**Background**

We build floor-care robots for a large appliance brand, which reopens our price every year. The brand wants a round robot that finds its way by lidar and vacuums and wet-mops a home in one pass. Users empty it by hand. It returns to a charging dock that the brand already sells.

**Goals**

- Pass under furniture with 110 mm of clearance, and turn round in a gap of 400 mm between rigid legs.
- Cross door sills 20 mm high, and drive at 0.25 m/s or more.
- Suction of 4 kPa.
- Pick up dirt right along a skirting board, on one side at least.
- Hold 400 ml of dirt (0.15 kg) and 270 ml of water.
- Run for 80 minutes on a charge at rated power.
- Stop on touching furniture with less than 4 N, and never drive down stairs.
- Let the user empty, rinse and clear hair from everything that gets dirty without tools. A new battery may need one screwdriver.

**Constraints**

- 300,000 robots a year.
- Factory cost of 110 euros at most, battery included and dock excluded, with 3 % less expected each year.
- Mass of 4.2 kg at most, without dirt and water.
- Supply of 14.4 V, rated power 46 W.
- The dock gives 20 V at 1 A through two contacts. They meet the robot's underside 10.5 mm above the floor, 81 mm apart and 129 mm ahead of the drive wheels' axis.
- Homes with hard floors and carpet; hair, fine dust and mop water.
- Any laser light that leaves the robot is class 1 to IEC 60825-1.

# The design

**What the floor asks of it**

Budgeted at 3.7 kg, the robot weighs 4.12 kg with water and dirt, or 40 N. The sill is the hardest case. With half the weight on a 30° nose and friction of 0.2, the push is 20 × tan(30° + 11.3°) = 17.6 N. Everything must also fit under 110 mm and turn inside 400 mm.

**Sharing out a 350 mm circle**

The drive wheels stand on the centre line, so the robot turns on the spot. The battery, main board and lidar lie ahead of them; the bin, fan and water lie behind. The 0.4 kg pack, 85 mm ahead of the axis, balances 0.27 kg of water about 100 mm behind it.

| Choice | Taken | Alternative | Why it loses |
|---|---|---|---|
| Water | flat tank, 14.5 mm high, that also carries the cloth | tank beside the bin | takes 270 ml from a bin of about 470 and leaves 200 |
| Battery | 4S2P, 75 Wh | 4S1P, 37 Wh | 49 minutes at 46 W |
| Wheels | sprung arms, 29 mm of drop | fixed wheels | with its belly, 10 mm up, on a 20 mm sill, the tyres hang 10 mm in the air |
| Roller drive | spur stage and belt | one 7.3:1 spur pair | a module 0.5 wheel is 44 mm across, on an axis 18.5 mm above the floor |
| Chassis | moulded plate | 1 mm steel plate | adds about 0.2 kg of the 0.5 kg reserve, and its bosses are extra parts |

**Wheels that follow the floor**

Each gear case is also the swinging arm, pivoted 64 mm ahead of the axle. A 15 N spring pulls 40 mm above the pivot: 15 × 40 / 64 = 9.4 N at the tyre. Two wheels make 19 N, about half the robot's weight, so it should rest on its upper stops. A switch near the end of the drop tells a lifted robot from a sill.

Three spur stages give 4 × 3.67 × 3.83 = 56:1. Two 5 × 11 × 5 bearings carry the axle. With 20 N on a tyre 3.5 mm outside them, the nearer one takes 30 N.

| Axis | Needs, with assumed drag | Motor and reducer give |
|---|---|---|
| Wheel, 56:1 | 8.8 N × 35 mm = 0.31 N·m on the sill | 0.25 running, 0.7 peak |
| Roller, 7.3:1 | 2 N × 18.5 mm = 0.04 N·m | 0.06, 0.2 peak |
| Side brush, 36.7:1 | 0.3 N × 73 mm = 0.02 N·m | 0.04, 0.15 peak |

**A roller that floats and comes out by hand**

The roller frame hinges 50 mm ahead of the roller and rises 6°, which is 5 mm. A rubber bellows keeps it joined to the bin. The guard under the mouth hooks in at the front and has two finger latches at the rear. With it off, the roller tilts and draws off its drive plug. The side brush clicks on a square shaft.

**Air and water kept apart**

Air runs from the mouth through bin, filter and duct to a bought fan, then through foam to the rear vents. The closed chamber behind the fan reaches 18 columns of vent holes, 18 × 31 = 560 mm², against 1,018 mm² at the duct's 36 mm outlet to the fan. This narrowing may cost some suction.

The tank needs no water pipe. A small air pump presses on the water through a soft nozzle that meets the tank's vent as it slides in. Two felt wicks feed the cloth.

**Feeling furniture and stairs**

Two sprung levers hold the bumper out, each with a light gate. The springs push with 1.5 N, 22 mm from the pivot. The bumper's curved wall bears on the levers at 35° to the line of travel, with an arm of 20.5 mm: 2 × 1.5 × 22 × cos 35° / 20.5 = 2.6 N. The lidar's cap also slides 1.2 mm when it catches under a cupboard. Six infrared sensors look down near the rim.

**Making 300,000 a year at the price**

The cost aim settles two things. Nearly all large pieces are moulded ABS. The same brass pinion serves four motors, and the same two cluster gears serve both wheels and the side brush.

| Pieces | Material | Process and what it asks |
|---|---|---|
| Chassis, shells, bumper, housings, gear cases, wheel hubs, roller frame, guard and core, duct, bin, tank | ABS | injection moulding; 0.6° of draft, and 3.5° where mould halves slide shut |
| Lid hinges, turret | PC-ABS | injection moulding |
| Windows, key strip | PC | injection moulding; windows polished |
| Sensor bracket | PA6-GF30 | injection moulding |
| Most gears, drive plug, levers, tank latches | acetal | injection moulding; teeth in one mould half |
| Second gear, caster fork | PA6 | injection moulding |
| Tyres, roller blades, side brush | TPE | moulded over hub, core or bristles |
| Bellows; nozzle, fill plug | EPDM; silicone | pressed in moulds |
| Seals, pads, felts, cloth, key film, scraper, flap | foam, felt, fabric, PVC, EPDM | die-cut flat |
| Motor pinion | brass | turned, broached, hobbed |
| Axles, caster stem | stainless steel | cold headed; axles ground |
| Guard wires; springs | stainless; spring steel | bent; coiled |
| Charging pads | nickel-plated brass | stamped |
| Main board | FR4 | printed circuit board, 1.6 mm thick |

We buy the motors, lidar, fan, air pump, battery pack, filter, sensors, bearings, belt, pins and screws. Two sizes of tapping screw, 2.9 and 2.2 mm, hold the screwed mouldings.

**Leads that have to move**

Each wheel lead makes a bow ahead of its housing, which pays out as the wheel drops. The lidar's lead has a loop under its tray, so that its plug can come up through the opening. Long leads run round the rim, past the wheel housings.

**Building and opening it**

Wheel modules, side drive, roller module, bin and tank are built aside. The chassis takes sensors, caster, wheels and drives, then duct, fan and pump, then the front sensors and main board. Rear wall and top shell close it; lidar, turret and bumper follow. The battery and bottom cover go in from below, and the gloss covers and the parts that the user removes go on last.

To change the battery, take off the tank and side brush, undo four screws and lift the cover.

**Check against the brief**

- Height under 110 mm: met, 96.8 mm at the turret cap.
- Turning in 400 mm: met, 356 mm for the rigid body. Only the side brush's soft arms and bristles reach further.
- Sill of 20 mm: to be tested. The nose ramp reaches 21 mm and the motors can push 2 × 0.7 / 0.035 = 40 N, but tyre grip sets the limit: 17.6 N from the 20 N left on the tyres takes friction of 0.88, doubtful on smooth floors. The nose needs a flatter ramp or the tyres more grip, and the tank's upright front, 7 mm below the belly, a ramp.
- Speed: met by calculation, 82 rpm × 220 mm = 0.30 m/s.
- Suction: the fan is rated at 4 kPa, at its full 30 W; at the mouth, to be tested. Missed while the main board slows the fan to keep to 46 W. That needs a more efficient fan, or the brand's word on which limit yields.
- Skirting: met in reach; the brush passes the body's widest line by 13 mm.
- Dirt: met, about 470 ml beside the filter.
- Water: to be tested. The tank holds about 270 ml brimful, with no reserve.
- Supply of 14.4 V: met, four cells in series.
- Rated 46 W: met by a limit in the main board, which costs suction; the true draw is to be tested. Fan, wheels, roller, brush and lidar add up to 30 + 10 + 12 + 2 + 2 = 56 W if all run at their ratings together. The air pump and the electronics come on top. The main board therefore measures the pack's current and slows the fan in that case until the whole robot draws 46 W at most, which leaves the fan less than 46 − 26 = 20 W and takes the suction below 4 kPa for that time.
- Run time: 75 Wh / 46 W = 98 minutes on nominal capacity; to be tested.
- Touch force: 2.6 N at first touch, plus friction and the springs' rise; to be tested. Missed at 0.30 m/s: stopping in the bumper's 4 mm takes 0.30² / 0.008 = 11 m/s², beyond the tyres' grip. The robot must slow ahead of furniture, or the bumper move further.
- Stairs: to be tested.
- Cleaning without tools: met for bin, filter, roller, side brush, tank and cloth; to be tested for the drive wheels and caster, which stay in the robot. The filter lifts out by hand and is pleated polyester fleece, which can be rinsed and must dry before it goes back; paper could only be tapped clean. How well the fleece holds fine dust and how much suction it costs have to be tested.
- Battery with one screwdriver: met.
- Mass: not shown; 3.7 kg is a budget, and the pieces must still be added up against 4.2 kg.
- Dock: met, pads 16 mm square at the given places.
- Class 1 light: the line lasers are bought as class 1, and the lidar must be ordered so too; the whole robot is to be tested.
- Hair and water: felt rings guard the wheel and side brush shafts; to be tested.
- Carpet: open. The damp cloth can't lift off it; a lift is needed, or the brand's word on taking the tank off first.
- Cost: not costed. Moulded ABS and shared gears serve it. Parts and moulds have to be priced against 110 euros and the yearly 3 %.

Three trade-offs remain. The wheel's PA6 pinion sees about 38 N / (4 × 0.8 × 0.3) = 40 MPa at peak torque, which is close for damp nylon and stays open: the pinion and its wheel must be wider or the motor's current limit lower. The roller's belt has no tensioner, so its tension depends on moulded centres, whose spread has to be worked out. The roller has no speed sensor; a jam shows only as motor current.

design.py (build123d, millimetres) builds the pieces and their assembly, and ends with product, the parts list, where each made piece names the folder of its shop programs. Its other words: bodies: what moves as one, the first standing still; joins: how the copies of a body hold; joints: a tree, each at 0 in the pose drawn; stops: copies that meet at the end of a range; couples: gears, screws, belts and cables; followers: pushed along until they touch; rolls: how it runs on the floor; springs: their two ends; cables: drawn only; order: each copy with the way it comes from, and how far; show: about six seconds of the product at work; along: threaded on before the wire is fixed; bends: pressed aside as the other moves; limbs: a latch, tab or flap that bends as part of its piece; yearly: how many are made in a year; spec: the ratings, loads, sizes and flows of such a product; drives: what moves each axis; tools: tool points with their payload. Part 1 of 5:

FILE: design.py
"""Round lidar robot vacuum and mop. The front is -y; the robot's left is +x."""
import math
from functools import cache

from build123d import *


# Moulding
DRAFT = 0.6
SLOPE = math.tan(math.radians(DRAFT))
SHUT_OFF = 3.5  # the lean of an opening's edges where the mould's halves slide shut on each other
WALL, HEAVY_WALL, RIB = 2, 3, 1.8
GATE_FLAT = 0.5  # taken off an edge that lies close to another piece, for the gate's vestige
ROOT, HEAVY_ROOT, THIN_ROOT = WALL / 2, HEAVY_WALL / 2, 0.8  # radii of inside corners
BACKLASH = 0.1  # of a module, off each gear
LARGE, SMALL = 2.9, 2.2  # tapping screws for structure and for trim
BOSS_D = {LARGE: 6.2, SMALL: 4.6}
PILOT_D = {LARGE: 2.35, SMALL: 1.8}
CLEAR_D = {LARGE: 3.2, SMALL: 2.5}
WELL_D = {LARGE: 6.2, SMALL: 4.6}
HEAD = {LARGE: (5.5, 2.4), SMALL: (4.2, 1.8), 2: (4, 1.6), 2.5: (5, 2.1)}

# Body
BODY_R = 175
HEIGHT = 96.8
BELLY_Z = 10  # floor clearance
BELLY_FLAT_R, BELLY_R, BELLY_RISE = 125, 164.5, 3
BELLY_BACK = 45.5
NOSE_CENTRE, NOSE_Z, NOSE_RAMP = (0, 14), 21, 30  # the belly runs up in front, as a cone, to take sills of 20
FLOOR_LOW, FLOOR_TOP = 18, 21.5  # the chassis plate
CHASSIS_R, CHASSIS_CENTRE, CHASSIS_REAR_R = 165, (0, 0.5), 171  # clear of the bumper's strip, pushed in
DECK_LOW, DECK_TOP = 73, 75
DECK_UNDER, SKIRT_LOW, TUB_FRONT_TOP, TUB_SIDE_TOP, BULKHEAD_TOP = 71, 60.5, 42, 60, 50
GLOSS_R, GLOSS_EDGE_Z, CROWN = 164, 77, 3
RIM_FRONT_R, RIM_REAR_R, GAP_R = 170.5, 174.4, 166.5
GAP_FRONT, GAP_BACK = 10, 21  # between bumper and rear wall
SEAM_Y, SEAM_STEP_Y, SEAM_STEP_X, SEAM_GAP = -43, -30, (117, 134), 1
SHELL_POSTS = ((109, -116), (150, 56), (95, 130))
SHELL_POST_TOP = 68
BELLY_SCREWS = ((76, -117), (37, -41))
BELLY_SEAT = 14.5
BOSS_TOP = 29
COVER_HOOKS = ((153, -52, 0), (-153, -52, 180), (25, -158, -90), (-25, -158, -90))  # place and the way its barb points
HOOK_CATCH_Z = 67
BUTTON_Y, BUTTON_SIZE, BUTTON_PITCH = -120.5, (65, 19), 22
BUTTON_FLANGE, KEY_Z, FILM_T = (74.5, 75.8), (76.45, 77.6), 0.5
KEY_D, KEY_ARM, KEY_GAP, KEY_SWING, KEY_STOP_D = 10, (10, 4), 0.2, 2.7, 7.4  # each key hangs on an arm of its own
KEY_STOP_GAP = 1.1  # under each key: it meets the shell only after its switch has clicked
LABEL = (-51, 51, -88, -53)
VENT_ROWS = (1.4, 1.8, 2.2, 2.5, 2.6, 2.5, 2.2, 1.8, 1.4)  # hole sizes from the bottom up
VENT_COLUMNS, VENT_ARC, VENT_Z, VENT_PITCH = 60, 90, 31, 4
REAR_WALL = 3.8

# Lid
HINGE_X, HINGE_Y, HINGE_Z, HINGE_W, HINGE_T = 84, -56, 74.5, 20, 3.6
HINGE_SEAT_Z, HINGE_PIN, LID_SWING, LID_GAP = 75.8, (3.6, 3), 102, 1
LID_MAGNET, MAGNET_D, MAGNET_T = (60, 140), 6, 1

# Bumper
BUMPER_CENTRE = (0, -3)
BUMPER_LOW, BUMPER_TOP, BUMPER_WALL, BUMPER_TRAVEL = 21.5, 74, 3.5, 4
STRIP_LOW, STRIP_TOP, STRIP_R = 22, 24.3, 166
STRIP_SCREW_R, STRIP_SCREW_ANGLES = 168.8, (28.5, 57, 84)  # from the front
GUIDE_ANGLE, GUIDE_R, SIDE_TONGUE, BUMPER_STOPS = 34, 156.5, (151, -56, -47), (40, 50)
WINDOW_Z, WINDOW_SIZE, WINDOW_FLARE = 46, (68, 32), 10
RECESS_SIZE, RECESS_ANGLES, RECESS_FLARE, RECESS_DEPTH, RECESS_SEAT = (19, 32), (22, 79), 25, 6, 2.3
LEVER_PIVOT, LEVER_Z, LEVER_NOSE_ANGLE = (66, -133), 32, 35
LEVER_SPRING_X, LEVER_SPRING_SEAT, LEVER_SPRING_L, LEVER_SPRING_D, LEVER_WIRE, GATE_AT = 88, -116, 15, 5, 0.4, (76.2, -124.5)
GATE_Z, GATE_SCREW, GATE_PEG = LEVER_Z - 5.5, -8.2, 3  # the light gates stand on small boards

# Sensors and electrics
CLIFFS = ((43.5, -150.5), (155, -22), (154, 27))
CLIFF_SIZE, CLIFF_Z, CLIFF_LIFTS = (30, 10), 13.2, (6, 0, 0)  # the front pair sits up in the nose
CLIFF_EAR, CLIFF_EAR_SIDES, CLIFF_SEAT = 18.6, (-1, 1, -1), (24, 25.5)
PILE_R, PILE_ARC, PILE_H = (176, 177.8), 10, 2.5  # strips that keep the dust off the front pair, about the centre of the nose
PAD_AT, PAD_SIZE, PAD_T, PAD_LEG, PEDESTAL, PEDESTAL_Z = (40.5, -129), 16, 0.5, (10, 6.5), 24, 11
BATTERY_SIZE, BATTERY_AT = (135, 38, 38), (7.5, -85)
BATTERY_WELL, BATTERY_ROOF = (-60.8, 75.8, -105, -65), 52.5
PLUG_BAY, PLUG_ROOF = (70, 99, -101, -69), 32  # room for two fingers at the pack's plug
PACK_SOCKET_AT, PACK_SOCKET = (89, -85), (8, 14, 10)
BOARD_Z, BOARD_T, BOARD_CORNERS = 57.5, 1.6, ((71.5, -94), (71.5, -76), (89, -76), (89, -126), (58, -146))
BOARD_SCREWS = ((55, -112), (20, -140))
KEY_H = 5
BRACKET_Z, BRACKET_SCREWS = 44, ((13, -150),)
CAMERA_AT, LASER_AT, LASER_TOE = (0, -159), (74, -139), 25  # toed in: the two sheets of light cross 120 ahead of the bumper
WALL_SENSOR_ANGLE, WALL_SENSOR_Z = 192, 40
SPEAKER_AT, ANTENNA_AT = (-122, 82), (111, -92)
HALL_AT, BIN_MAGNET, TANK_MAGNET = ((-109, 62, -90), (-90, 100, 180)), (62, 26), (-90, 100)  # bin, tank
HALL_SIZE, HALL_EAR = (10, 6), 8.2

EDGE_SOCKETS = {"battery": (1, -84.5), "roller": (1, -99), "left wheel": (1, -114.5), "fan": (-1, -86), "side brush": (-1, -99.5), "right wheel": (-1, -114.5)}  # side and y
SOCKETS = {"pump": (72, -130), "speaker": (-60, -99), "left sensors": (60, -133), "right sensors": (-58, -133), "pads": (46, -140), "lidar": (47, -98.5), "turret": (35, -98.5),
           "front sensors": (0, -141), "radio": (-23, -105)}  # the thin leads plug in from above
BOARD_X, PLUG_H = BOARD_CORNERS[2][0], 7.3

# Lidar
TURRET = (0, -44)
CAP_D, CAP_SKIRT_Z, TURRET_HOLE_R, TURRET_FLAT_Z = 77, 89.5, 49.5, 77
CAP_POST_R, CAP_POST_ANGLES = 35.6, (45, 135, 225, 315)
POST_SLOT = 0.5
TRAY, TRAY_Z = (-67, 67, -90, 3), 64
LIDAR_LUGS, LIDAR_LUG_T, LIDAR_SEAT = ((48, 34), (48, -34)), 2.5, 67.7
TURRET_TRAVEL, TURRET_SPRING_X, TURRET_GATE, TURRET_SLEEVE, POST_FOOT = 1.2, 56.5, (56, -44), 1.4, 76.2  # the turret gives way to a knock
TRAY_GAP = 1  # beside the turret's flange, which the sleeves guide: room for its gate's vestige
TRAY_CABLE_HOLE = (57, -56)
LIDAR_MOTOR, LIDAR_PULLEYS, LIDAR_BELT_Z, LIDAR_BELT_D = (-50, 0), (56, 9.4), 5, 1.5

# Gears: module, pinion, wheel
FIRST, SECOND, WHEEL_STAGE, BRUSH_STAGE = (0.5, 12, 48), (0.6, 12, 44), (0.8, 12, 46), (0.8, 12, 30)
SHIFT = 0.3
PLANES = (2.2, 5.4, 9)  # where each stage begins, from the motor's face
CASE_FLOOR, CASE_SPLIT, CASE_ROOF, CASE_DEPTH, CASE_WALL = 1.8, 10.5, 13.6, 15.2, 1.6
CASE_SEAT, SPIGOT_D, SPIGOT_H = 12.7, 3.9, 0.9  # the screws bear at the seat; two of their bosses end in spigots that locate the cover
GEAR_PIN_L, GEAR_PIN_SEATS, DRIVE_PIN_SEAT, GEAR_PIN_HOLE = 14, (-2, 0.3), -0.2, 1.97  # shut in between blind holes
MOTOR_D, PINION_L, PINION_BORE, MOTOR_SHAFT_D = 24.4, 3.4, 1.98, 2  # broached under size: 0.01 to 0.02 tight on a ground shaft
MOTOR_FACE, ROLLER_MOTOR_FACE = (2, 8.5, 6.2, 0), (2.5, 8, 10, 1)  # threads, their radius, pilot, and stand-off from the case
WHEEL_MOTOR_L, BRUSH_MOTOR_L, ROLLER_MOTOR_D, ROLLER_MOTOR_L = 25, 18, 27.7, 38
AXLE_D, AXLE_L, AXLE_END_D, AXLE_END_L, AXLE_LEAD, AXLE_TIGHT = 5, 32, 4.7, 7.4, 0.3, 0.006
AXLE_HEAD, AXLE_STUB = (8, 3), (3, 3.5)  # diameter and length: the wheel's axle has a head, the roller's a stub

# Wheel modules; points are (y, z) from the axle
WHEEL_D, WHEEL_X, TYRE_W, HUB_D, TREAD_BLOCKS, TREAD_H = 70, 118, 19.4, 60, 20, 2.2
AXLE_Z = WHEEL_D / 2
CASE_X, CASE_R = 129, 26.5
ARM_PIVOT, ARM_MOTOR, ARM_HORN, ARM_FINGER, ARM_DROP = (-64, -6), (-47, 16), (-64.5, 34.2), (-67.6, 33.8), 26
HOUSING_X, HOUSING_Y, HOUSING_STEP = (106.6, 145.4), (-70, 38), (129.8, 28.5)  # inside
HOUSING_ROOFS, MOTOR_WAY, MOTOR_RIB = (71, 64.2), (-13.6, 23), 1.4
HOUSING_SCREWS = ((135, -76), (139, 34.5), (119, 44))
WHEEL_SPRING_X, WHEEL_SPRING_END, WHEEL_SPRING_D, WHEEL_WIRE = 138, 21.5, 6, 0.7
SPRING_SLOT_W, TROUGH_Y, TROUGH_WALL = 7.2, (-7, 18.3), 1.6  # the spring dips into the housing's roof as the wheel drops
ARM_STOP_Y, WHEEL_OPENING_Y = -59.7, -47
SWITCH_SIZE, SWITCH_PIVOT, SWITCH_STROKE = (12.8, 5.8), (-5.5, 0.7), 12  # the drop switch, where its lever turns, and how far
SWITCH_AT, SWITCH_HOLES = (120, -48.4, 66.9), (3.25, 7.4)  # its lever meets the arm 4 degrees before the lower stop

# Caster
CASTER_AT, CASTER_WELL_R, CASTER_ROOF, CASTER_SOCKET_TOP = (0, -134), 26, 35, 47
CASTER_D, CASTER_W, CASTER_TRAIL, STEM_D, STEM_L = 24, 16, 10, 4, 22
CASTER_SLOT, CASTER_LIPS_X = (2.94, 2.8, 3.6), 9.8  # for the wheel's pin: seat, throat and lead-in, and where the throat's lips end

# Roller module
ROLLER_Y, ROLLER_Z, ROLLER_R = -2, 18.5, 18.5
MOUTH_X, MOUTH_Y = (-88, 82), (-17, 13)
MIDDLE_X = sum(MOUTH_X) / 2
ROLLER_FLOAT = 0.5  # end play each way, which also lets the roller tilt out for cleaning
CORE_D, CORE_BORE, CORE_X = 24, 17.6, (-85.5 + ROLLER_FLOAT, 81 - ROLLER_FLOAT)
PLUG_FLANGE_D = 16.2  # it stops the core's keys, and runs clear in the frame's seat for the drive
BLADE_T, BLADE_WAVE, BLADE_SUNK = 1.8, 5.2, 1.2
BRISTLE_PITCH, BRISTLES_IN_ROW, BRISTLE_TWIST, BRISTLE_D, BRISTLE_SUNK, BRISTLE_DRILL = 5.3, 30, 50, 2.5, 3, 4.5
WIRE_X, WIRE_D = (MIDDLE_X - 26.5, MIDDLE_X + 26.5), 1
WIRE_SPAN, WIRE_LEG, WIRE_BEND, WIRE_HEAD = 36, 4.2, 1.5, (1.7, 0.4)
GUARD_X, GUARD_Y, GUARD_Z, GUARD_END_Z = 103, (-29, 36), 4.5, 6.5
GUARD_GROOVE_X, GUARD_BEVEL = 93.5, 1.4
LATCH_POCKET, LATCH_TAB, LATCH_Y, TUFT_X, TUFT_Y, SCRAPER_Y = (39, 63), (46, 48), 29.2, (27.5, 74), 22.5, 18  # x from the middle of the mouth
GUARD_HOOK_X, HOOK_W = (-55, 34), 8
GUARD_TAB, GUARD_TAB_PLAY, GUARD_TAB_LEAD = (1.4, 6), (0.4, 0.15), 0.8  # two tabs pass the floor's drag to the frame and keep the tongues hooked
LATCH_WEB, LATCH_HOOK_W, LATCH_BARB, LATCH_SWING = (10.7, 11.6), 4, 0.8, 9.5
FRAME_PIVOT, FRAME_DROP, FRAME_LIFT, FRAME_LOW, FRAME_TOP, CHAMBER_R = (-52, 16), 1.2, 6, 15, 17, 20
FRAME_ARMS, STRAP_PITCH = ((-80, -1), (20, 1)), 13  # x, and the side of its stub
THROAT_W, THROAT_TOP, THROAT_WINDOW, THROAT_Z, BELLOWS_GAP, BELLOWS_L = 70, 44, (60, 14), 31.5, 9, 9.6
DRIVE_X, DRIVE_MOTOR, DRIVE_LUGS = 84, (-40, 10.5), ((-2, 25.5), (24.5, 3))
TAIL_STEP = 1.2  # the drive's cover steps back where the left wheel motor's tail comes down beside it
STUB_BEARING, BUSH = 12.9, (3.5, 9)  # depth of the bearing in the cover; the bush in the belt gear
BELT_PITCH, BELT_TEETH, BELT_SPAN, BELT_W, BELT_START, BELT_LAND = 2, (12, 22), 28.92, 5, 6.2, 0.25  # 2GT, 92 long; the span draws it to 92.2, about 10 N taut

# Side brush
BRUSH_AT, BRUSH_R, BRUSH_ARM_R, BRUSH_HUB_D, BRUSH_ANGLE = (-115, -90), 73, 49, 22, 192
BRUSH_BOW, BRUSH_ROOT_Z = 150, 11  # the arms leave the hub level and curve down on this radius
DISH_R, DISH_HOLE_R, DISH_Z = 48, 16, 13.8
BRUSH_CASE_TOP, BRUSH_LUGS, BRUSH_EARS = 31.2, ((43.5, 17), (45, -32)), ((14, 21), (-12, -13))

# Bin, duct and fan
GASKET_T, GASKET_GAP, SEAL_T = 2, 1.4, 3  # foam, as cut and as squeezed
BIN_X, BIN_FOOT_Y, BIN_BACK, BIN_RIM, BIN_LEAN, BIN_WALL = 100.5, 39.2, 87.4, 72, 29, 2.4
BIN_WELL, BIN_CATCH_Y, BIN_CATCH_Z, STRAP_W = (-101, 101, 11, 88), 52, 53, 17
BIN_PIVOT, BIN_LUG_Y, BIN_SWING, BIN_LATCH_SWING = (-103, 69.3), (52, 72), 100, 4  # the pivot in (x, z)
CLIP_X, CLIP_Y, CLIP_ROOT, CLIP_CATCH, CLIP_SWING = (-20, -6), (89.9, 91.5), 54, 65.9, 5.5  # holds the bin in its well
FILTER_X, FILTER_Z, FILTER_T, FILTER_BACK = (6, 80), (29, 62), 12, 82.45
DUCT_FRONT, DUCT_BACK, DUCT_TOP, DUCT_LOW_TOP = 88.9, 110, 67, 36.5
DUCT_SCREWS = ((60, 114.5), (-66.5, 127))
FAN_AT, FAN_R, FAN_Z, FAN_H, FAN_INLET_D = (-36, 127), 36, 38.7, 22, 36
FAN_LUG_R, FAN_LUG_ANGLES, FAN_POST_TOP, FAN_SLEEVE_L = 42, (0, 152, 215), 45.4, 4.5
EXHAUST, EXHAUST_SPLIT, OUTLET = (0, 86.5, 134.5), 59.5, (143, 162.8)  # the chamber between fan and vents: its sides, its front; the fan's mouth in y
MUFFLER_AT, MUFFLER_SIZE = (43.5, 153, -16.5), (84, 52, 6)

# Tank and pump
TANK_FRONT, TANK_R, TANK_LOW, TANK_TOP, TANK_WALL, TANK_FLARE = 47, 172.5, 3, 17.5, 1.9, 10
TANK_FLOOR, TANK_RAIL = 1.5, (3, 16.6)  # the rail under the chassis: width, lower edge
FUNNEL_W, FUNNEL_L = 13.6, 12  # the mouth of the lid's groove for that rail
TANK_ROLLER_Y, TANK_ROLLER_D = 161.5, 9
TANK_SLOT, TANK_LIPS_X = (1.96, 1.86, 3), 4.3  # for the roller's pin, as the caster's
RELEASE_AT, RELEASE_SIZE = (65.5, 9.8), (23, 7.2)  # the buttons in its sides, in (y, z)
RELEASE_R, RELEASE_SWING, RELEASE_ARC = (161, 164), 4.2, (20.2, 21.5, 35, 41)  # their arms: tip, catch, root and end
PEG_D, PEG_HOLE, PEG_SLOT = 3, 2.95, 0.6  # each latch is pressed on two pegs, with a hole and a slot
RELEASE_BARB, RELEASE_HOOK = 2.2, 34  # the barb's face stands square to the line to the root
FILL_AT, FILL_D, FILL_SUNK, TANK_SKID = (-65, 100), 12, 1.4, (14, 95)
CLOTH_R, CLOTH_NOTCH, HEM_BACK, BINDING_W = 168.5, (146, 16), 56, 3.5
CLOTH_T = 4  # as cut; the robot's weight squeezes it by a quarter, to TANK_LOW
BEAD_D, BEAD_AT, RAIL_W, RAIL_SLIT, RAIL_LIP, RAIL_PITCH = 3, (50.4, 5.9), 3.6, 1.2, 4.3, 34  # the hem's bead slides into a rail along the tank's front
KEEPER_X, KEEPER_Y, KEEPER_PLAY, KEEPER_WALL, TONGUE_W, TONGUE_TIP, TONGUE_Z = 136.5, (42, 47), 1, 2.4, 15, 30.5, 14.5
NOZZLE_AT, NOZZLE_SUNK, PUMP_Y, PUMP_Z, PUMP_D, WICKS = (118, 62), 2, 76, 32.5, 14, ((60, 66),)
TAPE_R, TAPE_ARC, TAPE_T, TAPE_ANGLES = (148, 163), 38, 0.5, (57, 123)  # hook-and-loop


# ---------------------------------------------------------------- sketches
def polar(radius, angle, centre=(0, 0)):
    return (centre[0] + radius * math.cos(math.radians(angle)), centre[1] + radius * math.sin(math.radians(angle)))


def turned(point, angle, centre):
    """A point of a plane, turned about a centre."""
    u, v = point[0] - centre[0], point[1] - centre[1]
    return polar(math.hypot(u, v), math.degrees(math.atan2(v, u)) + angle, centre)


def bearing_to(a, b):
    return math.degrees(math.atan2(b[1] - a[1], b[0] - a[0]))


def meet(a, from_a, b, from_b, side):
    """The point at given distances from a and from b, left (1) or right (-1) of the line from a to b."""
    span = math.dist(a, b)
    return polar(from_a, bearing_to(a, b) + side * math.degrees(math.acos((from_a**2 + span**2 - from_b**2) / (2 * from_a * span))), a)


def both(*points):
    """The points and their mirror images across the centre line."""
    return [(side * x, y) for x, y in points for side in (1, -1)]


def discs(d, *centres):
    with BuildSketch() as sketch:
        with Locations(*(centres or [(0, 0)])):
            Circle(d / 2)
    return sketch.sketch


def rect(x0, x1, y0, y1, radius=0):
    with BuildSketch() as sketch:
        with Locations(((x0 + x1) / 2, (y0 + y1) / 2)):
            RectangleRounded(abs(x1 - x0), abs(y1 - y0), radius) if radius else Rectangle(abs(x1 - x0), abs(y1 - y0))
    return sketch.sketch


def pads(width, length, radius, *places):
    """Rounded rectangles, each centred on a place (x, y) or (x, y, angle)."""
    with BuildSketch() as sketch:
        with Locations(*[Location((p[0], p[1], 0), p[2] if len(p) > 2 else 0) for p in places]):
            RectangleRounded(width, length, radius) if radius else Rectangle(width, length)
    return sketch.sketch


def outline(*points, radius=0):
    turn = sum(a[0] * b[1] - a[1] * b[0] for a, b in zip(points, points[1:] + points[:1]))
    with BuildSketch() as sketch:
        Polygon(*(points if turn > 0 else points[::-1]), align=None)
        if radius:
            fillet(sketch.vertices(), radius)
    return sketch.sketch


def wrapped(*circles, less=0):
    """What a belt encloses that runs anticlockwise round circles (centre, radius); a negative radius presses in from outside."""
    circles, runs = [(centre, radius - less) for centre, radius in circles], []
    for (a, ra), (b, rb) in zip(circles, circles[1:] + circles[:1]):
        out = bearing_to(a, b) - math.degrees(math.acos((ra - rb) / math.dist(a, b)))
        runs.append((polar(ra, out, a), polar(rb, out, b), out))
    with BuildSketch() as sketch:
        with BuildLine():
            for (centre, radius), (_, arrive, before), (leave, end, after) in zip(circles, runs[-1:] + runs[:-1], runs):
                sweep = (after - before) % 360 - 360 * (radius < 0)
                ThreePointArc(arrive, polar(radius, before + sweep / 2, centre), leave)
                Line(leave, end)
        make_face()
    return sketch.sketch


def sector(inner, outer, start, end, centre=(0, 0)):
    with BuildSketch() as sketch:
        with BuildLine():
            for radius in (inner, outer):
                ThreePointArc(*(polar(radius, angle, centre) for angle in (start, (start + end) / 2, end)))
            for angle in (start, end):
                Line(polar(inner, angle, centre), polar(outer, angle, centre))
        make_face()
    return sketch.sketch


def mirrored(shape):
    """A sketch with its mirror image across the centre line."""
    return shape + shape.rotate(Axis.Y, 180)


def teeth(module, count, shift=0, phase=0):
    """Involute spur teeth, 20 degrees, with backlash for moulded gears; one tooth points along the phase."""
    pitch, pressure = module * count / 2, math.radians(20)
    base, tip, root = pitch * math.cos(pressure), pitch + module * (1 + shift), pitch - module * (1.25 - shift)
    involute = lambda angle: math.tan(angle) - angle
    thick = module * (math.pi / 2 + 2 * shift * math.tan(pressure) - BACKLASH)
    half = lambda r: math.degrees(thick / (2 * pitch) + involute(pressure) - involute(math.acos(min(base / r, 1))))
    flank = (root, (max(root, base) + tip) / 2, tip)
    edges = []
    for k in range(count):
        middle = phase + 360 * k / count
        rise, fall = ([polar(r, middle + side * half(r)) for r in flank] for side in (-1, 1))
        edges += [Edge.make_three_point_arc(*rise), Edge.make_line(rise[-1], fall[-1]), Edge.make_three_point_arc(*fall[::-1]),
                  Edge.make_line(fall[0], polar(root, middle + 360 / count - half(root)))]
    return Sketch([Face(Wire(edges))])


# ---------------------------------------------------------------- moulding features, used inside BuildPart
def drafted(sketch, start, end, draft=DRAFT, plane=Plane.XY):
    """A sketch drawn at the height start and extruded to the height end, growing slimmer by the draft."""
    solids = []
    for face in sketch.faces():
        face = face if face.normal_at().Z > 0 else -face
        solid = Solid.extrude(face, (0, 0, end - start))
        if draft:
            solid = solid.draft([f for f in solid.faces() if abs(f.normal_at().Z) < 0.5], Plane.XY if end > start else Plane.YX, draft)
        solids.append(solid.moved(plane.offset(start).location))
    return solids


def pad(sketch, start, end, draft=DRAFT, plane=Plane.XY):
    add(drafted(sketch, start, end, draft, plane))


def pocket(sketch, start, end, draft=DRAFT, plane=Plane.XY):
    add(drafted(sketch, start, end, draft, plane), mode=Mode.SUBTRACT)


def rounded(sketch, start, end, radius):
    """As drafted, with the edges of its far end rounded: a well, or the room in it."""
    return [solid.fillet(radius, solid.faces().sort_by(Axis.Z)[-1 if end > start else 0].edges()) for solid in drafted(sketch, start, end)]


def faces_at(piece, level):
    """The flat faces of a piece at one height, the largest last."""
    return piece.faces().filter_by(Plane.XY).filter_by_position(Axis.Z, level - 0.01, level + 0.01).sort_by(SortBy.AREA)


def rooted(walls, level, radius=ROOT):
    """Walls that stand on a level or hang from it, each with a fillet round its root."""
    solids = []
    for wall in walls:
        floor = drafted(pads(4 * BODY_R, 4 * BODY_R, 0, (0, 0)), level, level + (1 if wall.center().Z < level else -1), 0)[0]
        whole = wall + floor
        solids.append(whole.fillet(radius, faces_at(whole, level)[-1].inner_wires().edges()) - floor)
    return solids


def bosses(places, foot, top, screw=LARGE, depth=None):
    """Screw bosses with their pilot holes and lead-ins; the screw enters at the top."""
    way = 1 if top > foot else -1
    pad(discs(BOSS_D[screw] + 2 * abs(top - foot) * SLOPE, *places), foot, top)
    pilots(places, top, top - way * (depth or abs(top - foot)), screw)


def pilots(places, mouth, end, screw=LARGE):
    way = 1 if end > mouth else -1
    lead_ins = drafted(discs(PILOT_D[screw] + 0.6, *places), mouth, mouth + way * 0.5, 45)
    add([hole + lead_in for hole, lead_in in zip(drafted(discs(PILOT_D[screw], *places), mouth, end), lead_ins)], mode=Mode.SUBTRACT)


def seat(d, mouth, end, lead_in, place=(0, 0)):
    """A seat that grips: straight at its far end, with a long lead-in."""
    way = 1 if end > mouth else -1
    pocket(discs(d, place), mouth, end, 0)
    pocket(discs(d + 0.4, place), mouth, mouth + way * lead_in, math.degrees(math.atan(0.2 / lead_in)))


def wells(places, mouth, root, head, floor=1.5, screw=LARGE, wall=1.4):
    """Cups that sink screw heads: open at the mouth, growing from the root; the screw bears at the height head."""
    way = 1 if head > mouth else -1
    bore = WELL_D[screw] + 2 * abs(head - mouth) * SLOPE
    pad(discs(bore + 2 * wall, *places), root, head + way * floor)
    pocket(discs(bore, *places), mouth, head)
    pocket(discs(CLEAR_D[screw], *places), head + way * floor, head)


def pillars(places, top):
    """Tall posts on the chassis plate, cored from below, that end in a screw boss."""
    pad(discs(9.6, *places), FLOOR_TOP, top - 9)
    pocket(discs(6.2, *places), FLOOR_LOW, top - 11)
    bosses(places, top - 9, top)


def sleeves(places, foot=FLOOR_TOP):
    """Feet that drop over bosses of the chassis plate and locate the piece."""
    pad(discs(9.8, *places), foot, BOSS_TOP + WALL)
    pocket(discs(6.7, *places), foot, BOSS_TOP)
    pocket(discs(CLEAR_D[LARGE], *places), BOSS_TOP, BOSS_TOP + WALL, 0)


def turn(*profile, at=(0, 0), mode=Mode.ADD):
    """A profile of points (radius, height), revolved about an upright axis."""
    revolve(Plane((*at, 0), x_dir=(0, 1, 0), z_dir=(1, 0, 0)) * outline(*profile), Axis((*at, 0), (0, 0, 1)), mode=mode)


def along_x(sketch, x0, x1, mode=Mode.ADD):
    """A section drawn in (y, z), extruded across the robot."""
    add(drafted(sketch, x0, x1, 0, Plane.YZ), mode=mode)


def facing(angle, radius, z, centre=(0, 0)):
    """An upright plane that looks outward at an angle, with its y up."""
    return Plane((*polar(radius, angle, centre), z), x_dir=(*polar(1, angle + 90), 0), z_dir=(*polar(1, angle), 0))


def hook(place, angle, root, catch, width, thick=1.4, barb=0.6):
    """A snap arm from the height root; its barb points along the angle and catches at the height catch."""
    way = 1 if catch > root else -1
    tip, lean = catch + way * 2.4, SLOPE * abs(catch - root)
    section = outline((-thick - 2 * lean, root), (-lean, root), (0, catch), (barb, catch), (barb - 0.02, catch + way * 0.5), (-0.3, tip), (-thick + 0.05, tip))
    arm = drafted(section, -width, width, 0, Plane((*place, 0), x_dir=(*polar(1, angle), 0), z_dir=(*polar(1, angle - 90), 0)))[0]
    add(arm & drafted(pads(10, width, 0, (*place, angle)), root, tip)[0])


# ---------------------------------------------------------------- places that follow from the sizes
def centre_distance(stage):
    return stage[0] * (stage[1] + stage[2]) / 2


def phases(centres, stages):
    """How far each gear of a train is turned so that its teeth mesh with those of the one before."""
    angles = [0]
    for a, b, (_, pinion, wheel) in zip(centres, centres[1:], stages):
        line = bearing_to(a, b)
        angles.append(line + 180 - (180 - (line - angles[-1]) * pinion) / wheel)
    return angles


def motor_screws(motor, gear, face=MOTOR_FACE):
    return [polar(face[1], bearing_to(motor, gear) + side * 90, motor) for side in (1, -1)]


def gloss_z(radius):
    return GLOSS_EDGE_Z + CROWN * (1 - (radius / GLOSS_R) ** 2)


def bin_front(z):
    return BIN_FOOT_Y - (z - FLOOR_TOP) * math.tan(math.radians(BIN_LEAN))


def throat_face(z):
    return bin_front(z) - BELLOWS_GAP / math.cos(math.radians(BIN_LEAN))


ORIGIN = (0, 0)
ARM_SECOND = polar(centre_distance(WHEEL_STAGE), 168)
ARM_FIRST = meet(ARM_SECOND, centre_distance(SECOND), ARM_MOTOR, centre_distance(FIRST), 1)
ARM_TRAIN = (ARM_MOTOR, ARM_FIRST, ARM_SECOND, ORIGIN)
ARM_OUTLINE = ((ARM_PIVOT, 4.5), ((-31, -20.2), -8), (ORIGIN, CASE_R), (ARM_MOTOR, 12.6))
ARM_SCREWS = [(-56.5, 1), *(polar(23.1, angle) for angle in (0, 65, -60, -125)), (-30, 22.5)]
BRUSH_SECOND = polar(centre_distance(BRUSH_STAGE), 10)
BRUSH_FIRST = polar(centre_distance(SECOND), -10, BRUSH_SECOND)
BRUSH_MOTOR = polar(centre_distance(FIRST), -95, BRUSH_FIRST)
BRUSH_TRAIN = (BRUSH_MOTOR, BRUSH_FIRST, BRUSH_SECOND, ORIGIN)
BRUSH_OUTLINE = ((ORIGIN, 15), ((9, -24), -7), (BRUSH_MOTOR, 12.6), (BRUSH_FIRST, 14.8), ((30, 14), 5), (BRUSH_SECOND, 16.1))
BRUSH_SCREWS = ((30.4, 15.4), (32.2, -24), (15.5, -14.2))
DRIVE_CLUSTER = meet(DRIVE_MOTOR, centre_distance(FIRST), ORIGIN, BELT_SPAN, 1)
DRIVE_OUTLINE = ((DRIVE_MOTOR, 12.6), (ORIGIN, 9.9), ((-7, 16), 4.6), (DRIVE_CLUSTER, 14.9))
DRIVE_SCREWS = ((-7.2, 15.8), (-49.3, 10.5), (-25, -1.5))
CLIFF_PLACES = [(side * x, y, bearing_to(ORIGIN, (side * x, y)) + 90 * side * ear) for (x, y), ear in zip(CLIFFS, CLIFF_EAR_SIDES) for side in (1, -1)]
CLIFF_RISES = [lift for lift in CLIFF_LIFTS for _ in range(2)]
CLIFF_SCREWS = [polar(CLIFF_EAR, angle, (x, y)) for x, y, angle in CLIFF_PLACES]
HALL_SCREWS = [polar(HALL_EAR, angle, (x, y)) for x, y, angle in HALL_AT]
GATES = [((*GATE_AT, 0), GATE_Z), ((-GATE_AT[0], GATE_AT[1], 180), GATE_Z), ((*TURRET_GATE, 0), TRAY_Z)]
GATE_SCREWS, GATE_PEGS = ([polar(reach, angle, (x, y)) for (x, y, angle), _ in GATES] for reach in (GATE_SCREW, GATE_PEG))
GUIDE_PINS = both(polar(GUIDE_R, GUIDE_ANGLE - 90, BUMPER_CENTRE))
LASERS = [(x, y, -math.copysign(LASER_TOE, x)) for x, y in both(LASER_AT)]
NOSE_WALL = WALL / math.cos(math.radians(NOSE_RAMP))
TURRET_SPRING_Y, TURRET_SPRING_Z = TRAY[3] - 0.1 - LEVER_SPRING_L, TRAY_Z + LEVER_SPRING_D / 2
RAIL_BACK, RAIL_ROOF = BEAD_AT[0] + RAIL_W / 2, BEAD_AT[1] + RAIL_W / 2
STRIP_SCREWS = both(*(polar(STRIP_SCREW_R, angle - 90, BUMPER_CENTRE) for angle in STRIP_SCREW_ANGLES))
STRAPS = [(x + side * 7.5, FRAME_PIVOT[0]) for x, side in FRAME_ARMS]
STRAP_SCREWS = [(x, y + side * STRAP_PITCH / 2) for x, y in STRAPS for side in (1, -1)]
BRUSH_MOUNTS = [(BRUSH_AT[0] + u, BRUSH_AT[1] - v) for u, v in BRUSH_LUGS]
LIDAR_SCREWS = [(TURRET[0] + u, TURRET[1] + v) for u, v in both(*LIDAR_LUGS)]
WIRE_BLANK_LEG = WIRE_LEG + WIRE_HEAD[1] * (WIRE_HEAD[0] / WIRE_D) ** 2
LATCH_X = (LATCH_POCKET[0] + LATCH_TAB[0]) / 2  # a latch rocks about the middle of its webs, and its barb stands over that point
GUARD_HOOKS = [((x, GUARD_Y[0]), -90, FRAME_LOW, FRAME_TOP + 0.05, HOOK_W) for x in GUARD_HOOK_X]
CAP_POSTS = [polar(CAP_POST_R, angle) for angle in CAP_POST_ANGLES]
FAN_POSTS = [polar(FAN_LUG_R, angle, FAN_AT) for angle in FAN_LUG_ANGLES]
KEYS = [(k * BUTTON_PITCH, BUTTON_Y) for k in (-1, 0, 1)]
KEY_WAYS = (1, 1, -1)  # toward the root of each key's arm
RECESS_PLACES = [-90 + side * angle for angle in RECESS_ANGLES for side in (1, -1)]
FACE_R = BODY_R - (WINDOW_Z - STRIP_TOP) * SLOPE - 0.35  # the windows lie just under the bumper's face
THROAT_PLANE = Plane((MIDDLE_X, throat_face(THROAT_Z), THROAT_Z), x_dir=(-1, 0, 0), z_dir=(0, *polar(1, BIN_LEAN)))
BIN_TOP, DUCT_LOW, TANK_RIM = BIN_RIM + GASKET_GAP, FLOOR_TOP + GASKET_GAP, TANK_TOP - TANK_WALL
AXLE_IN_HUB = CASE_X + PLANES[2] + 4 - AXLE_L - WHEEL_X
RELEASE_PEGS = [polar(RELEASE_R[0] + 2.7, angle) for angle in (RELEASE_ARC[2] + 1, RELEASE_ARC[3] - 1)]
RELEASE_CATCH = polar(RELEASE_R[1], RELEASE_ARC[1])


# ---------------------------------------------------------------- body
def rear_of(y):
    return rect(-200, 200, y, 200)


def wheel_opening(front):
    (x0, x1), (step_x, step_y), back = HOUSING_X, HOUSING_STEP, HOUSING_Y[1]
    return mirrored(outline((x0 + 0.4, front), (x1 - 0.4, front), (x1 - 0.4, step_y - 0.4), (step_x - 0.4, step_y - 0.4), (step_x - 0.4, back - 0.4), (x0 + 0.4, back - 0.4), radius=1.5))


def keeper_slots(more=0):
    return pads(TONGUE_W + 2 * KEEPER_PLAY + 0.1 + more, KEEPER_Y[1] - KEEPER_Y[0] + more, 0, *both((KEEPER_X, sum(KEEPER_Y) / 2)))


def keepers():
    """The loops under the chassis that hold the tank's tongues, before their ways are cut."""
    half = TONGUE_W / 2 + KEEPER_PLAY + KEEPER_WALL
    return drafted(mirrored(rect(KEEPER_X - half, KEEPER_X + half, *KEEPER_Y)), FLOOR_LOW, TONGUE_Z - 0.2 - HEAVY_WALL, SHUT_OFF)


def keeper_ways():
    """Where the tank's tongues pass through their keepers, with a lead-in."""
    (front, back), half, bed = KEEPER_Y, TONGUE_W / 2 + KEEPER_PLAY, TONGUE_Z - 0.2
    section = outline((front - 1, bed), (back - 1.5, bed), (back + 0.3, bed - 1.2), (back + 0.3, FLOOR_LOW), (front - 1, FLOOR_LOW))
    return [drafted(section, x - half, x + half, 0, Plane.YZ)[0] for x in (KEEPER_X, -KEEPER_X)]


def nose(lift, level=0):
    """All that lies under the ramp of the nose, raised by lift, or under a level."""
    rise = math.tan(math.radians(NOSE_RAMP))
    foot = BELLY_R + NOSE_CENTRE[1] + (level - NOSE_Z - lift) / rise
    with BuildPart() as space:
        turn((0, -5), (0, level), (foot, level), (foot + 150, level + 150 * rise), (foot + 150, -5), at=NOSE_CENTRE)
    return space.part


def strip_tongues(more=0, travel=0):
    """The tongues of the bumper's strip or, with more and the travel, the room that they take."""
    inner, outer, half = GUIDE_R - 3.5 - more, STRIP_R + 1, 3 + more / 2.7
    (a, b), (c, d) = ([polar(radius, GUIDE_ANGLE - 90 + side * half, BUMPER_CENTRE) for side in (-1, 1)] for radius in (inner, outer))
    front = outline(c, d, (d[0], d[1] + travel), (b[0], b[1] + travel), (a[0], a[1] + travel), a) if travel else outline(c, d, b, a)
    x, y0, y1 = SIDE_TONGUE
    return mirrored(front + rect(x - more, x + 11, y0 - more, y1 + more + travel))


def tongue_rooms():
    return drafted(strip_tongues(0.4, BUMPER_TRAVEL), STRIP_TOP + 0.4, FLOOR_LOW, -SHUT_OFF)


def exhaust_walls():
    x0, x1, y = EXHAUST
    return outline((x0, y), (x1, y), (x1, 145.6), (x1 - 2.6, 145.6), (x1 - 2.6, y + 2.6), (x0 + 2.8, y + 2.6), (x0 + 2.8, 170.5), (x0, 170.5))


def exhaust_chamber(root, edge, *steps):
    """Its walls on the chassis or under the shell; the fillets at their roots stop short of the rear wall. steps: (level, radius) of a thicker middle."""
    walls = drafted(exhaust_walls(), root, edge)
    return walls[0] + [rooted(walls, level)[0] & drafted(discs(2 * radius), level, edge, 0)[0] for level, radius in ((root, CHASSIS_R), *steps)]

def make_chassis():
    x0, x1, y0, y1 = BATTERY_WELL
    with BuildPart() as chassis:
        front = lambda less: discs(2 * (CHASSIS_R - less), CHASSIS_CENTRE)
        pad(front(0) + (discs(2 * CHASSIS_REAR_R) & rear_of(GAP_BACK + 2.5)), FLOOR_LOW, BOSS_TOP)
        add(nose(NOSE_WALL + 0.1 + FLOOR_TOP - FLOOR_LOW, FLOOR_TOP), mode=Mode.INTERSECT)  # the plate turns up over the nose
        # the wall of the tub: low under the front sensors, open at the levers and the vents, up to the deck where the gap shows it
        tub = lambda start, end: sector(CHASSIS_R - 3, CHASSIS_R - 0.3, start, end, CHASSIS_CENTRE)
        pad(mirrored(tub(-84, -61)), FLOOR_LOW, TUB_FRONT_TOP)
        pad(mirrored(tub(-47, -28) + tub(-23, 6)), FLOOR_LOW, DECK_LOW)
        add(rooted(drafted(mirrored(sector(CHASSIS_R - 0.5, CHASSIS_R + 3, 24.5, 40)), FLOOR_TOP, DECK_LOW), FLOOR_TOP, THIN_ROOT))
        pocket(mirrored(sector(CHASSIS_R - 5, CHASSIS_R + 2, -50, -4)), DECK_LOW, TUB_SIDE_TOP)
        pocket(pads(10, 14.6, 0, (*polar(CHASSIS_R, WALL_SENSOR_ANGLE), WALL_SENSOR_ANGLE)), TUB_SIDE_TOP, WALL_SENSOR_Z)
        # bridges over the tongues of the bumper's strip, and ribs that take the bumper's knock at the end of its travel
        pad(strip_tongues(2.3, BUMPER_TRAVEL) & front(0.6), FLOOR_LOW, GATE_Z)
        add(tongue_rooms(), mode=Mode.SUBTRACT)
        pocket(pads(4.5, 4.4 + BUMPER_TRAVEL, 1.9, *[(x, y + 0.2 + BUMPER_TRAVEL / 2) for x, y in GUIDE_PINS]), STRIP_TOP, GATE_Z, 0)
        pushed_in = discs(2 * (BODY_R - BUMPER_WALL), (0, BUMPER_CENTRE[1] + BUMPER_TRAVEL)) - discs(2 * CHASSIS_R - 4)
        pad(pads(3, 30, 0, *both(*[(x, -CHASSIS_R) for x in BUMPER_STOPS])) & pushed_in, STRIP_TOP + 0.3, STRIP_TOP + 8)
        # wells for the battery, its plug and the caster
        grown = lambda x0, x1, y0, y1: rect(x0 - HEAVY_WALL, x1 + HEAVY_WALL, y0 - HEAVY_WALL, y1 + HEAVY_WALL, 5)
        outsides, roofs = (grown(*BATTERY_WELL), grown(*PLUG_BAY), discs(2 * (CASTER_WELL_R + 2.6), CASTER_AT)), (BATTERY_ROOF, PLUG_ROOF, CASTER_ROOF)
        add(rooted([rounded(plan, FLOOR_TOP, roof + HEAVY_WALL, HEAVY_WALL + ROOT)[0] for plan, roof in zip(outsides, roofs)], FLOOR_TOP, HEAVY_ROOT))
        pad(rect(-12, 12, CASTER_AT[1] + 20, y0), FLOOR_TOP, CASTER_ROOF + HEAVY_WALL)
        # bulkheads ahead of the roller and behind the bin, stiffening ribs, and the walls of the exhaust chamber
        ahead = Sketch() + [rect(a, b, GUARD_Y[0] - 7.4, GUARD_Y[0] - 4.4) for a, b in ((-95, -85.6), (-74.4, 14.4), (25.6, 41))]
        stays = Sketch() + [rect(x - 1.3, x + 1.3, y1 + 1, GUARD_Y[0] - 6) for x in (-52, -18, 8)]
        behind = rect(-86.5, -83.5, 106, 139) + rect(87, 90, 94, 122) + rect(40, 43, 114, EXHAUST[2] + 1)
        ribs = mirrored(rect(113, 142, 51, 51 + RIB) + rect(93, 104, 110, 110 + RIB) + rect(139, 139 + RIB, 64, 84))
        add(rooted(drafted(ahead + stays + behind, FLOOR_TOP, BULKHEAD_TOP) + drafted(ribs, FLOOR_TOP, FLOOR_TOP + 6), FLOOR_TOP))
        add(exhaust_chamber(FLOOR_TOP, EXHAUST_SPLIT))
        add(nose(NOSE_WALL + 0.1), mode=Mode.SUBTRACT)
        insides = (rect(*BATTERY_WELL, 2), rect(*PLUG_BAY, 2), discs(2 * CASTER_WELL_R, CASTER_AT))
        add([rounded(plan, FLOOR_LOW, roof, HEAVY_ROOT)[0] for plan, roof in zip(insides, roofs)], mode=Mode.SUBTRACT)
        pocket(pads(PACK_SOCKET[0] + 0.2, PACK_SOCKET[1] + 0.2, 0.6, PACK_SOCKET_AT), PLUG_ROOF, PLUG_ROOF + HEAVY_WALL, 0)
        pad(discs(8.6, CASTER_AT), CASTER_ROOF + HEAVY_WALL, CASTER_SOCKET_TOP)
        pocket(discs(STEM_D + 0.45, CASTER_AT), CASTER_ROOF, CASTER_SOCKET_TOP)
        # pedestals of the charging pads
        pad(pads(PEDESTAL, PEDESTAL, 5, *both(PAD_AT)), FLOOR_LOW, PEDESTAL_Z)
        pocket(pads(PEDESTAL - 4, PEDESTAL - 4, 3, *both(PAD_AT)), FLOOR_TOP, PEDESTAL_Z + WALL)
        pocket(pads(PAD_LEG[0] - 0.06, 1.2, 0, *[(x, y + side * (PAD_SIZE / 2 - 0.6)) for x, y in both(PAD_AT) for side in (1, -1)]), PEDESTAL_Z, PEDESTAL_Z + WALL, 0)
        # openings for the modules
        roller = rect(-GUARD_X - 0.8, GUARD_X + 0.8, GUARD_Y[0] - 4, GUARD_Y[1] + 2, 1.5) + rect(41.6, DRIVE_X + CASE_DEPTH + 1.6, -57.5, -25, 2) + pads(THROAT_W + 8, 8, 1.5, (MIDDLE_X, BIN_FOOT_Y - 3))
        arms = [rect(x - 5, x + 5, FRAME_PIVOT[0] + 9.5, -25) for x, _ in FRAME_ARMS]
        side_drive = Pos(*BRUSH_AT) * wrapped(*BRUSH_OUTLINE, less=-0.4).rotate(Axis.X, 180)
        cliffs = lambda places: pads(CLIFF_SIZE[0] + 0.6, CLIFF_SIZE[1] + 0.6, 4.3, *places)
        pocket(roller + arms, FLOOR_TOP + HEAVY_ROOT, FLOOR_LOW)
        pocket(wheel_opening(ARM_STOP_Y) + keeper_slots(0.1) + cliffs(CLIFF_PLACES[2:]), FLOOR_TOP, FLOOR_LOW)
        pocket(side_drive, FLOOR_TOP + 1.5, FLOOR_LOW)
        pocket(mirrored(rect(HOUSING_X[1] - 5, HOUSING_X[1] + WALL + 0.2, HOUSING_Y[0] - WALL - 0.2, HOUSING_Y[0] + 5, 3.2)), FLOOR_TOP + 1, FLOOR_TOP, 0)  # level under the wheel housings
        pocket(cliffs(CLIFF_PLACES[:2]), TUB_FRONT_TOP, FLOOR_LOW)
        pocket(discs(5, NOZZLE_AT), FLOOR_TOP, FLOOR_LOW, 0)
        pocket(discs(11, NOZZLE_AT), FLOOR_LOW, FLOOR_LOW + NOZZLE_SUNK, 0)
        # the rail that guides the tank, the keepers that its tongues slide into, and the pegs that its latches catch on
        half = TANK_RAIL[0] / 2
        pad(outline((-half, 52), (half, 52), (half, 162), (0.5, 168), (-0.5, 168), (-half, 162)), FLOOR_LOW, TANK_RAIL[1], 0)
        add(keepers())
        add(keeper_ways(), mode=Mode.SUBTRACT)
        (x, y), heel = (polar(out, RELEASE_HOOK, (RELEASE_CATCH[0], RELEASE_CATCH[1] + 0.25)) for out in (0.4, 4.6))
        pad(mirrored(outline((x, y), heel, (heel[0], y + 6), (x + 1.8, y + 6), (x, y + 3))), FLOOR_LOW, TANK_RIM + 0.2, 0)
        # posts and bosses
        pillars(both(*SHELL_POSTS), SHELL_POST_TOP)
        pillars(FAN_POSTS, FAN_POST_TOP)
        pillars(both(BOARD_SCREWS[0]), BOARD_Z)
        bosses(CLIFF_SCREWS[2:] + HALL_SCREWS, FLOOR_TOP, CLIFF_SEAT[0], SMALL, CLIFF_SEAT[0] - FLOOR_LOW)
        bosses(CLIFF_SCREWS[:2], FLOOR_TOP, CLIFF_SEAT[0] + CLIFF_LIFTS[0], SMALL, 6.5)
        pad(discs(2.4, *[polar(-CLIFF_SIZE[0] / 2 - 1.8, angle, (x, y)) for x, y, angle in CLIFF_PLACES[:2]]), FLOOR_TOP, FLOOR_TOP + CLIFF_LIFTS[0])
        pad(pads(HALL_SIZE[0] - 2, HALL_SIZE[1] + 3, 0, *HALL_AT) - pads(HALL_SIZE[0], HALL_SIZE[1] + 0.2, 0, *HALL_AT), FLOOR_TOP, FLOOR_TOP + 2, 0)  # the Hall sensors lie between these
        bosses(GATE_SCREWS[:2], FLOOR_TOP, GATE_Z, SMALL, 6.5)
        pad(discs(3.2, *GATE_PEGS[:2]), FLOOR_TOP, GATE_Z)
        pad(discs(1.5, *GATE_PEGS[:2]), GATE_Z, GATE_Z + 1.2, 0)
        bosses(both(*HOUSING_SCREWS) + list(DUCT_SCREWS), FLOOR_TOP, BOSS_TOP, depth=8.5)
        from_below = both(*BELLY_SCREWS) + STRAP_SCREWS + BRUSH_MOUNTS
        pad(discs(BOSS_D[LARGE], *from_below), FLOOR_TOP, BOSS_TOP)
        pilots(from_below, FLOOR_LOW, BOSS_TOP - 1.5)
        bosses(both(BOARD_SCREWS[1]), CASTER_ROOF + HEAVY_WALL, BOARD_Z, depth=18)
        bosses(both(*BRACKET_SCREWS), CASTER_ROOF + HEAVY_WALL, BRACKET_Z, depth=7.5)
        # these keep the wheels' pivot pins in
        inner, outer, y = HOUSING_X[0] - WALL - 0.25, HOUSING_X[1] + WALL + 0.25, ARM_PIVOT[0]
        pad(mirrored(rect(inner - 1.6, inner, y - 3, y + 1.5) + rect(outer, outer + 3.4, y - 1.5, y + 3.5)), FLOOR_TOP, AXLE_Z + ARM_PIVOT[1] + 2)
        # pivots and spring seats of the bumper levers
        pad(discs(7.5, *both(LEVER_PIVOT)), FLOOR_TOP, LEVER_Z - 3)
        pad(discs(4.9, *both(LEVER_PIVOT)), LEVER_Z - 3, LEVER_Z + 3.2)
        pilots(both(LEVER_PIVOT), LEVER_Z + 3.2, FLOOR_TOP, SMALL)
        pad(pads(8.6, 6.5, 1, *both((LEVER_SPRING_X, LEVER_SPRING_SEAT - 1.5))), FLOOR_TOP, LEVER_Z + 4)
        pocket(pads(5.6, 8, 0, *both((LEVER_SPRING_X, LEVER_SPRING_SEAT - 3.95))), LEVER_Z + 4, FLOOR_TOP)
        pad(pads(1.6, 5, 0, *both((LEVER_SPRING_X, LEVER_SPRING_SEAT - 2))), FLOOR_TOP, LEVER_Z - 2.6)
        # seats for the speaker and the pump
        pad(discs(31.4, SPEAKER_AT) - discs(28.2, SPEAKER_AT), FLOOR_TOP, FLOOR_TOP + 3)
        add(rooted(drafted(pads(21, 2, 0, *[(NOZZLE_AT[0], PUMP_Y + along) for along in (8, 28)]), FLOOR_TOP, PUMP_Z), FLOOR_TOP))
        add(Solid.make_cylinder(PUMP_D / 2 + 1, 36, Plane((NOZZLE_AT[0], PUMP_Y, PUMP_Z + 0.5), z_dir=(0, 1, 0))), mode=Mode.SUBTRACT)
        # in the exhaust chamber, a notch for the fan's mouth and ribs that hold the foam across the vents
        pocket(rect(EXHAUST[0] - 2, EXHAUST[0] + 5, OUTLET[0] + 1.4, OUTLET[1] - 1.4), EXHAUST_SPLIT, FAN_Z + 1.6)
        pad(pads(24, MUFFLER_SIZE[2] + 3.6, 0, MUFFLER_AT) - pads(26, MUFFLER_SIZE[2], 0, MUFFLER_AT), FLOOR_TOP, FLOOR_TOP + 8)
    return chassis.part


def belly(lift, rim_lift):
    """All that lies under the bottom cover's skin, raised by lift in the middle and by rim_lift at the rim and the dish."""
    with BuildPart() as space:
        turn((0, -10), (260, -10), (260, BELLY_Z + BELLY_RISE + rim_lift), (BELLY_R, BELLY_Z + BELLY_RISE + rim_lift), (BELLY_FLAT_R, BELLY_Z + lift), (0, BELLY_Z + lift))
        turn((0, 0), (DISH_R + 4, 0), (DISH_R + 4, BELLY_Z - 0.5 + lift), (DISH_HOLE_R - 1, DISH_Z + rim_lift), (0, DISH_Z + rim_lift), at=BRUSH_AT)
        add(nose(rim_lift * NOSE_WALL / WALL))
    return space.part


def tongue_reliefs():
    """Where the tank's tongues pass over the bottom cover."""
    half = TONGUE_W / 2 + KEEPER_PLAY + 0.5
    return drafted(mirrored(rect(KEEPER_X - half, KEEPER_X + half, TONGUE_TIP, KEEPER_Y[0])), FLOOR_LOW, TONGUE_Z - 0.5, SHUT_OFF)


def tongue_seats():
    """Where the tongues of the bumper's strip slide on it."""
    return drafted(strip_tongues(0.5, BUMPER_TRAVEL), STRIP_LOW - 0.2, STRIP_TOP + 2, -SHUT_OFF)


def make_bottom_cover():
    plan = discs(2 * BELLY_R) - rear_of(BELLY_BACK)
    x0, x1, y0, y1 = BATTERY_WELL
    wells_grown = lambda by: Sketch() + [rect(a - by, b + by, c - by, d + by, 1.2 + by) for a, b, c, d in (BATTERY_WELL, PLUG_BAY)]
    with BuildPart() as cover:
        pad(plan, STRIP_TOP, BELLY_Z - 1)
        add(belly(HEAVY_WALL, WALL), mode=Mode.INTERSECT)
        pocket(pads(7.4, STRAP_PITCH + 7.4, 3.4, *STRAPS), FLOOR_LOW, BELLY_Z + WALL)  # room for the pivot straps
        # collars and ribs that bear on the chassis
        ribs = (discs(2 * CASTER_WELL_R + 3.2, CASTER_AT) + rect(-128, 128, BELLY_BACK - 2, BELLY_BACK - 0.4)
                + (wells_grown(1.8) - wells_grown(0.2)) + rect(-7, 7, CASTER_AT[1] + 20, y0 - 1)
                + pads(RIB, 30, 0, *[(x, y1 + 16) for x in (-50, -22, 4)]) + pads(24, RIB, 0, *[(PLUG_BAY[1] + 13, y) for y in (-96, -84, -72)])
                + (sector(BELLY_R - 1.9, BELLY_R - 0.3, 155, 385) - rear_of(BELLY_BACK - 0.4)))
        pad(ribs, BELLY_Z + 0.5, FLOOR_LOW)
        x, near, far = SIDE_TONGUE
        pad(pads(2, 8, 0, *[(u, v + 2) for u, v in GUIDE_PINS]) + mirrored(rect(x + 0.3, x + 2.3, near + 0.5, far + 3.5)), BELLY_Z + 0.5, STRIP_LOW - 0.2)  # the bumper's tongues slide on these
        add(tongue_seats(), mode=Mode.SUBTRACT)
        drop = (GUARD_Y[0] - 5 - FRAME_PIVOT[0]) * math.tan(math.radians(FRAME_DROP))
        pad(pads(8, 2, 0, *[(x, GUARD_Y[0] - 6) for x, _ in FRAME_ARMS]), BELLY_Z + 0.5, FRAME_LOW - 1 - drop)  # off the floor, the roller frame hangs on these
        wells(both(*BELLY_SCREWS), BELLY_Z - 1, BELLY_Z + 0.5, BELLY_SEAT, FLOOR_LOW - BELLY_SEAT)
        add(belly(0, 0), mode=Mode.SUBTRACT)
        pocket(rect(*LABEL, 5), BELLY_Z - 0.5, BELLY_Z + 0.3, 0)
        add(tongue_reliefs(), mode=Mode.SUBTRACT)
        half = TONGUE_W / 2 + KEEPER_PLAY + KEEPER_WALL + 0.3
        notches = mirrored(rect(KEEPER_X - half, KEEPER_X + half, KEEPER_Y[0] - 0.2, BELLY_BACK + 1))  # for the keepers
        openings = (rect(-GUARD_X - 1, GUARD_X + 1, GUARD_Y[0] - 2, GUARD_Y[1] + 2, 2) + wheel_opening(WHEEL_OPENING_Y) + notches + discs(2 * CASTER_WELL_R, CASTER_AT)
                    + discs(2 * DISH_HOLE_R, BRUSH_AT) + pads(PEDESTAL + 0.5, PEDESTAL + 0.5, 5.2, *both(PAD_AT)) + pads(CLIFF_SIZE[0] + 0.7, CLIFF_SIZE[1] + 0.7, 4.3, *CLIFF_PLACES))
        pocket(openings, BELLY_Z - 1, STRIP_TOP)
    return cover.part


def hook_slots(width, length, ahead):
    return pads(length, width, 0, *[(*polar(ahead, angle, (x, y)), angle) for x, y, angle in COVER_HOOKS])


def button_plan(more):
    length, width = (size + 2 * more for size in BUTTON_SIZE)
    return pads(length, width, width / 2 - 0.05, (0, BUTTON_Y))


def hinge_slots(more=0):
    """For the necks of the hinges, with notches that let their lugs in."""
    neck, lugs = HINGE_W / 2 + 0.3 + more, HINGE_W / 2 + HINGE_PIN[1] + 0.2 + more
    return mirrored(rect(HINGE_X - neck, HINGE_X + neck, HINGE_Y - 6, HINGE_Y + 30 + more) + rect(HINGE_X - lugs, HINGE_X + lugs, HINGE_Y - 10.8 - more, HINGE_Y - 4.4))


def bin_ways(wall=0):
    """Room in the bin's well for the strap and the hinge of its lid, and for a finger behind its clip; or their outsides."""
    ways = (((BIN_X - 1, BIN_X + 5.5, BIN_CATCH_Y - STRAP_W / 2 - 0.2, BIN_CATCH_Y + STRAP_W / 2 + 0.2), BIN_CATCH_Z - 4), ((BIN_PIVOT[0] - 4.5, 1 - BIN_X, BIN_LUG_Y[0] - 5.1, BIN_LUG_Y[1] + 5.1), BIN_PIVOT[1] - 4),
            ((CLIP_X[0] - 2, CLIP_X[1] + 2, BIN_BACK, BIN_BACK + 17), CLIP_CATCH + 0.1 + WALL))
    return [drafted(rect(x0 - wall, x1 + wall, y0 - wall, y1 + wall), floor - wall, DECK_LOW if wall else DECK_TOP, -SHUT_OFF)[0] for (x0, x1, y0, y1), floor in ways]
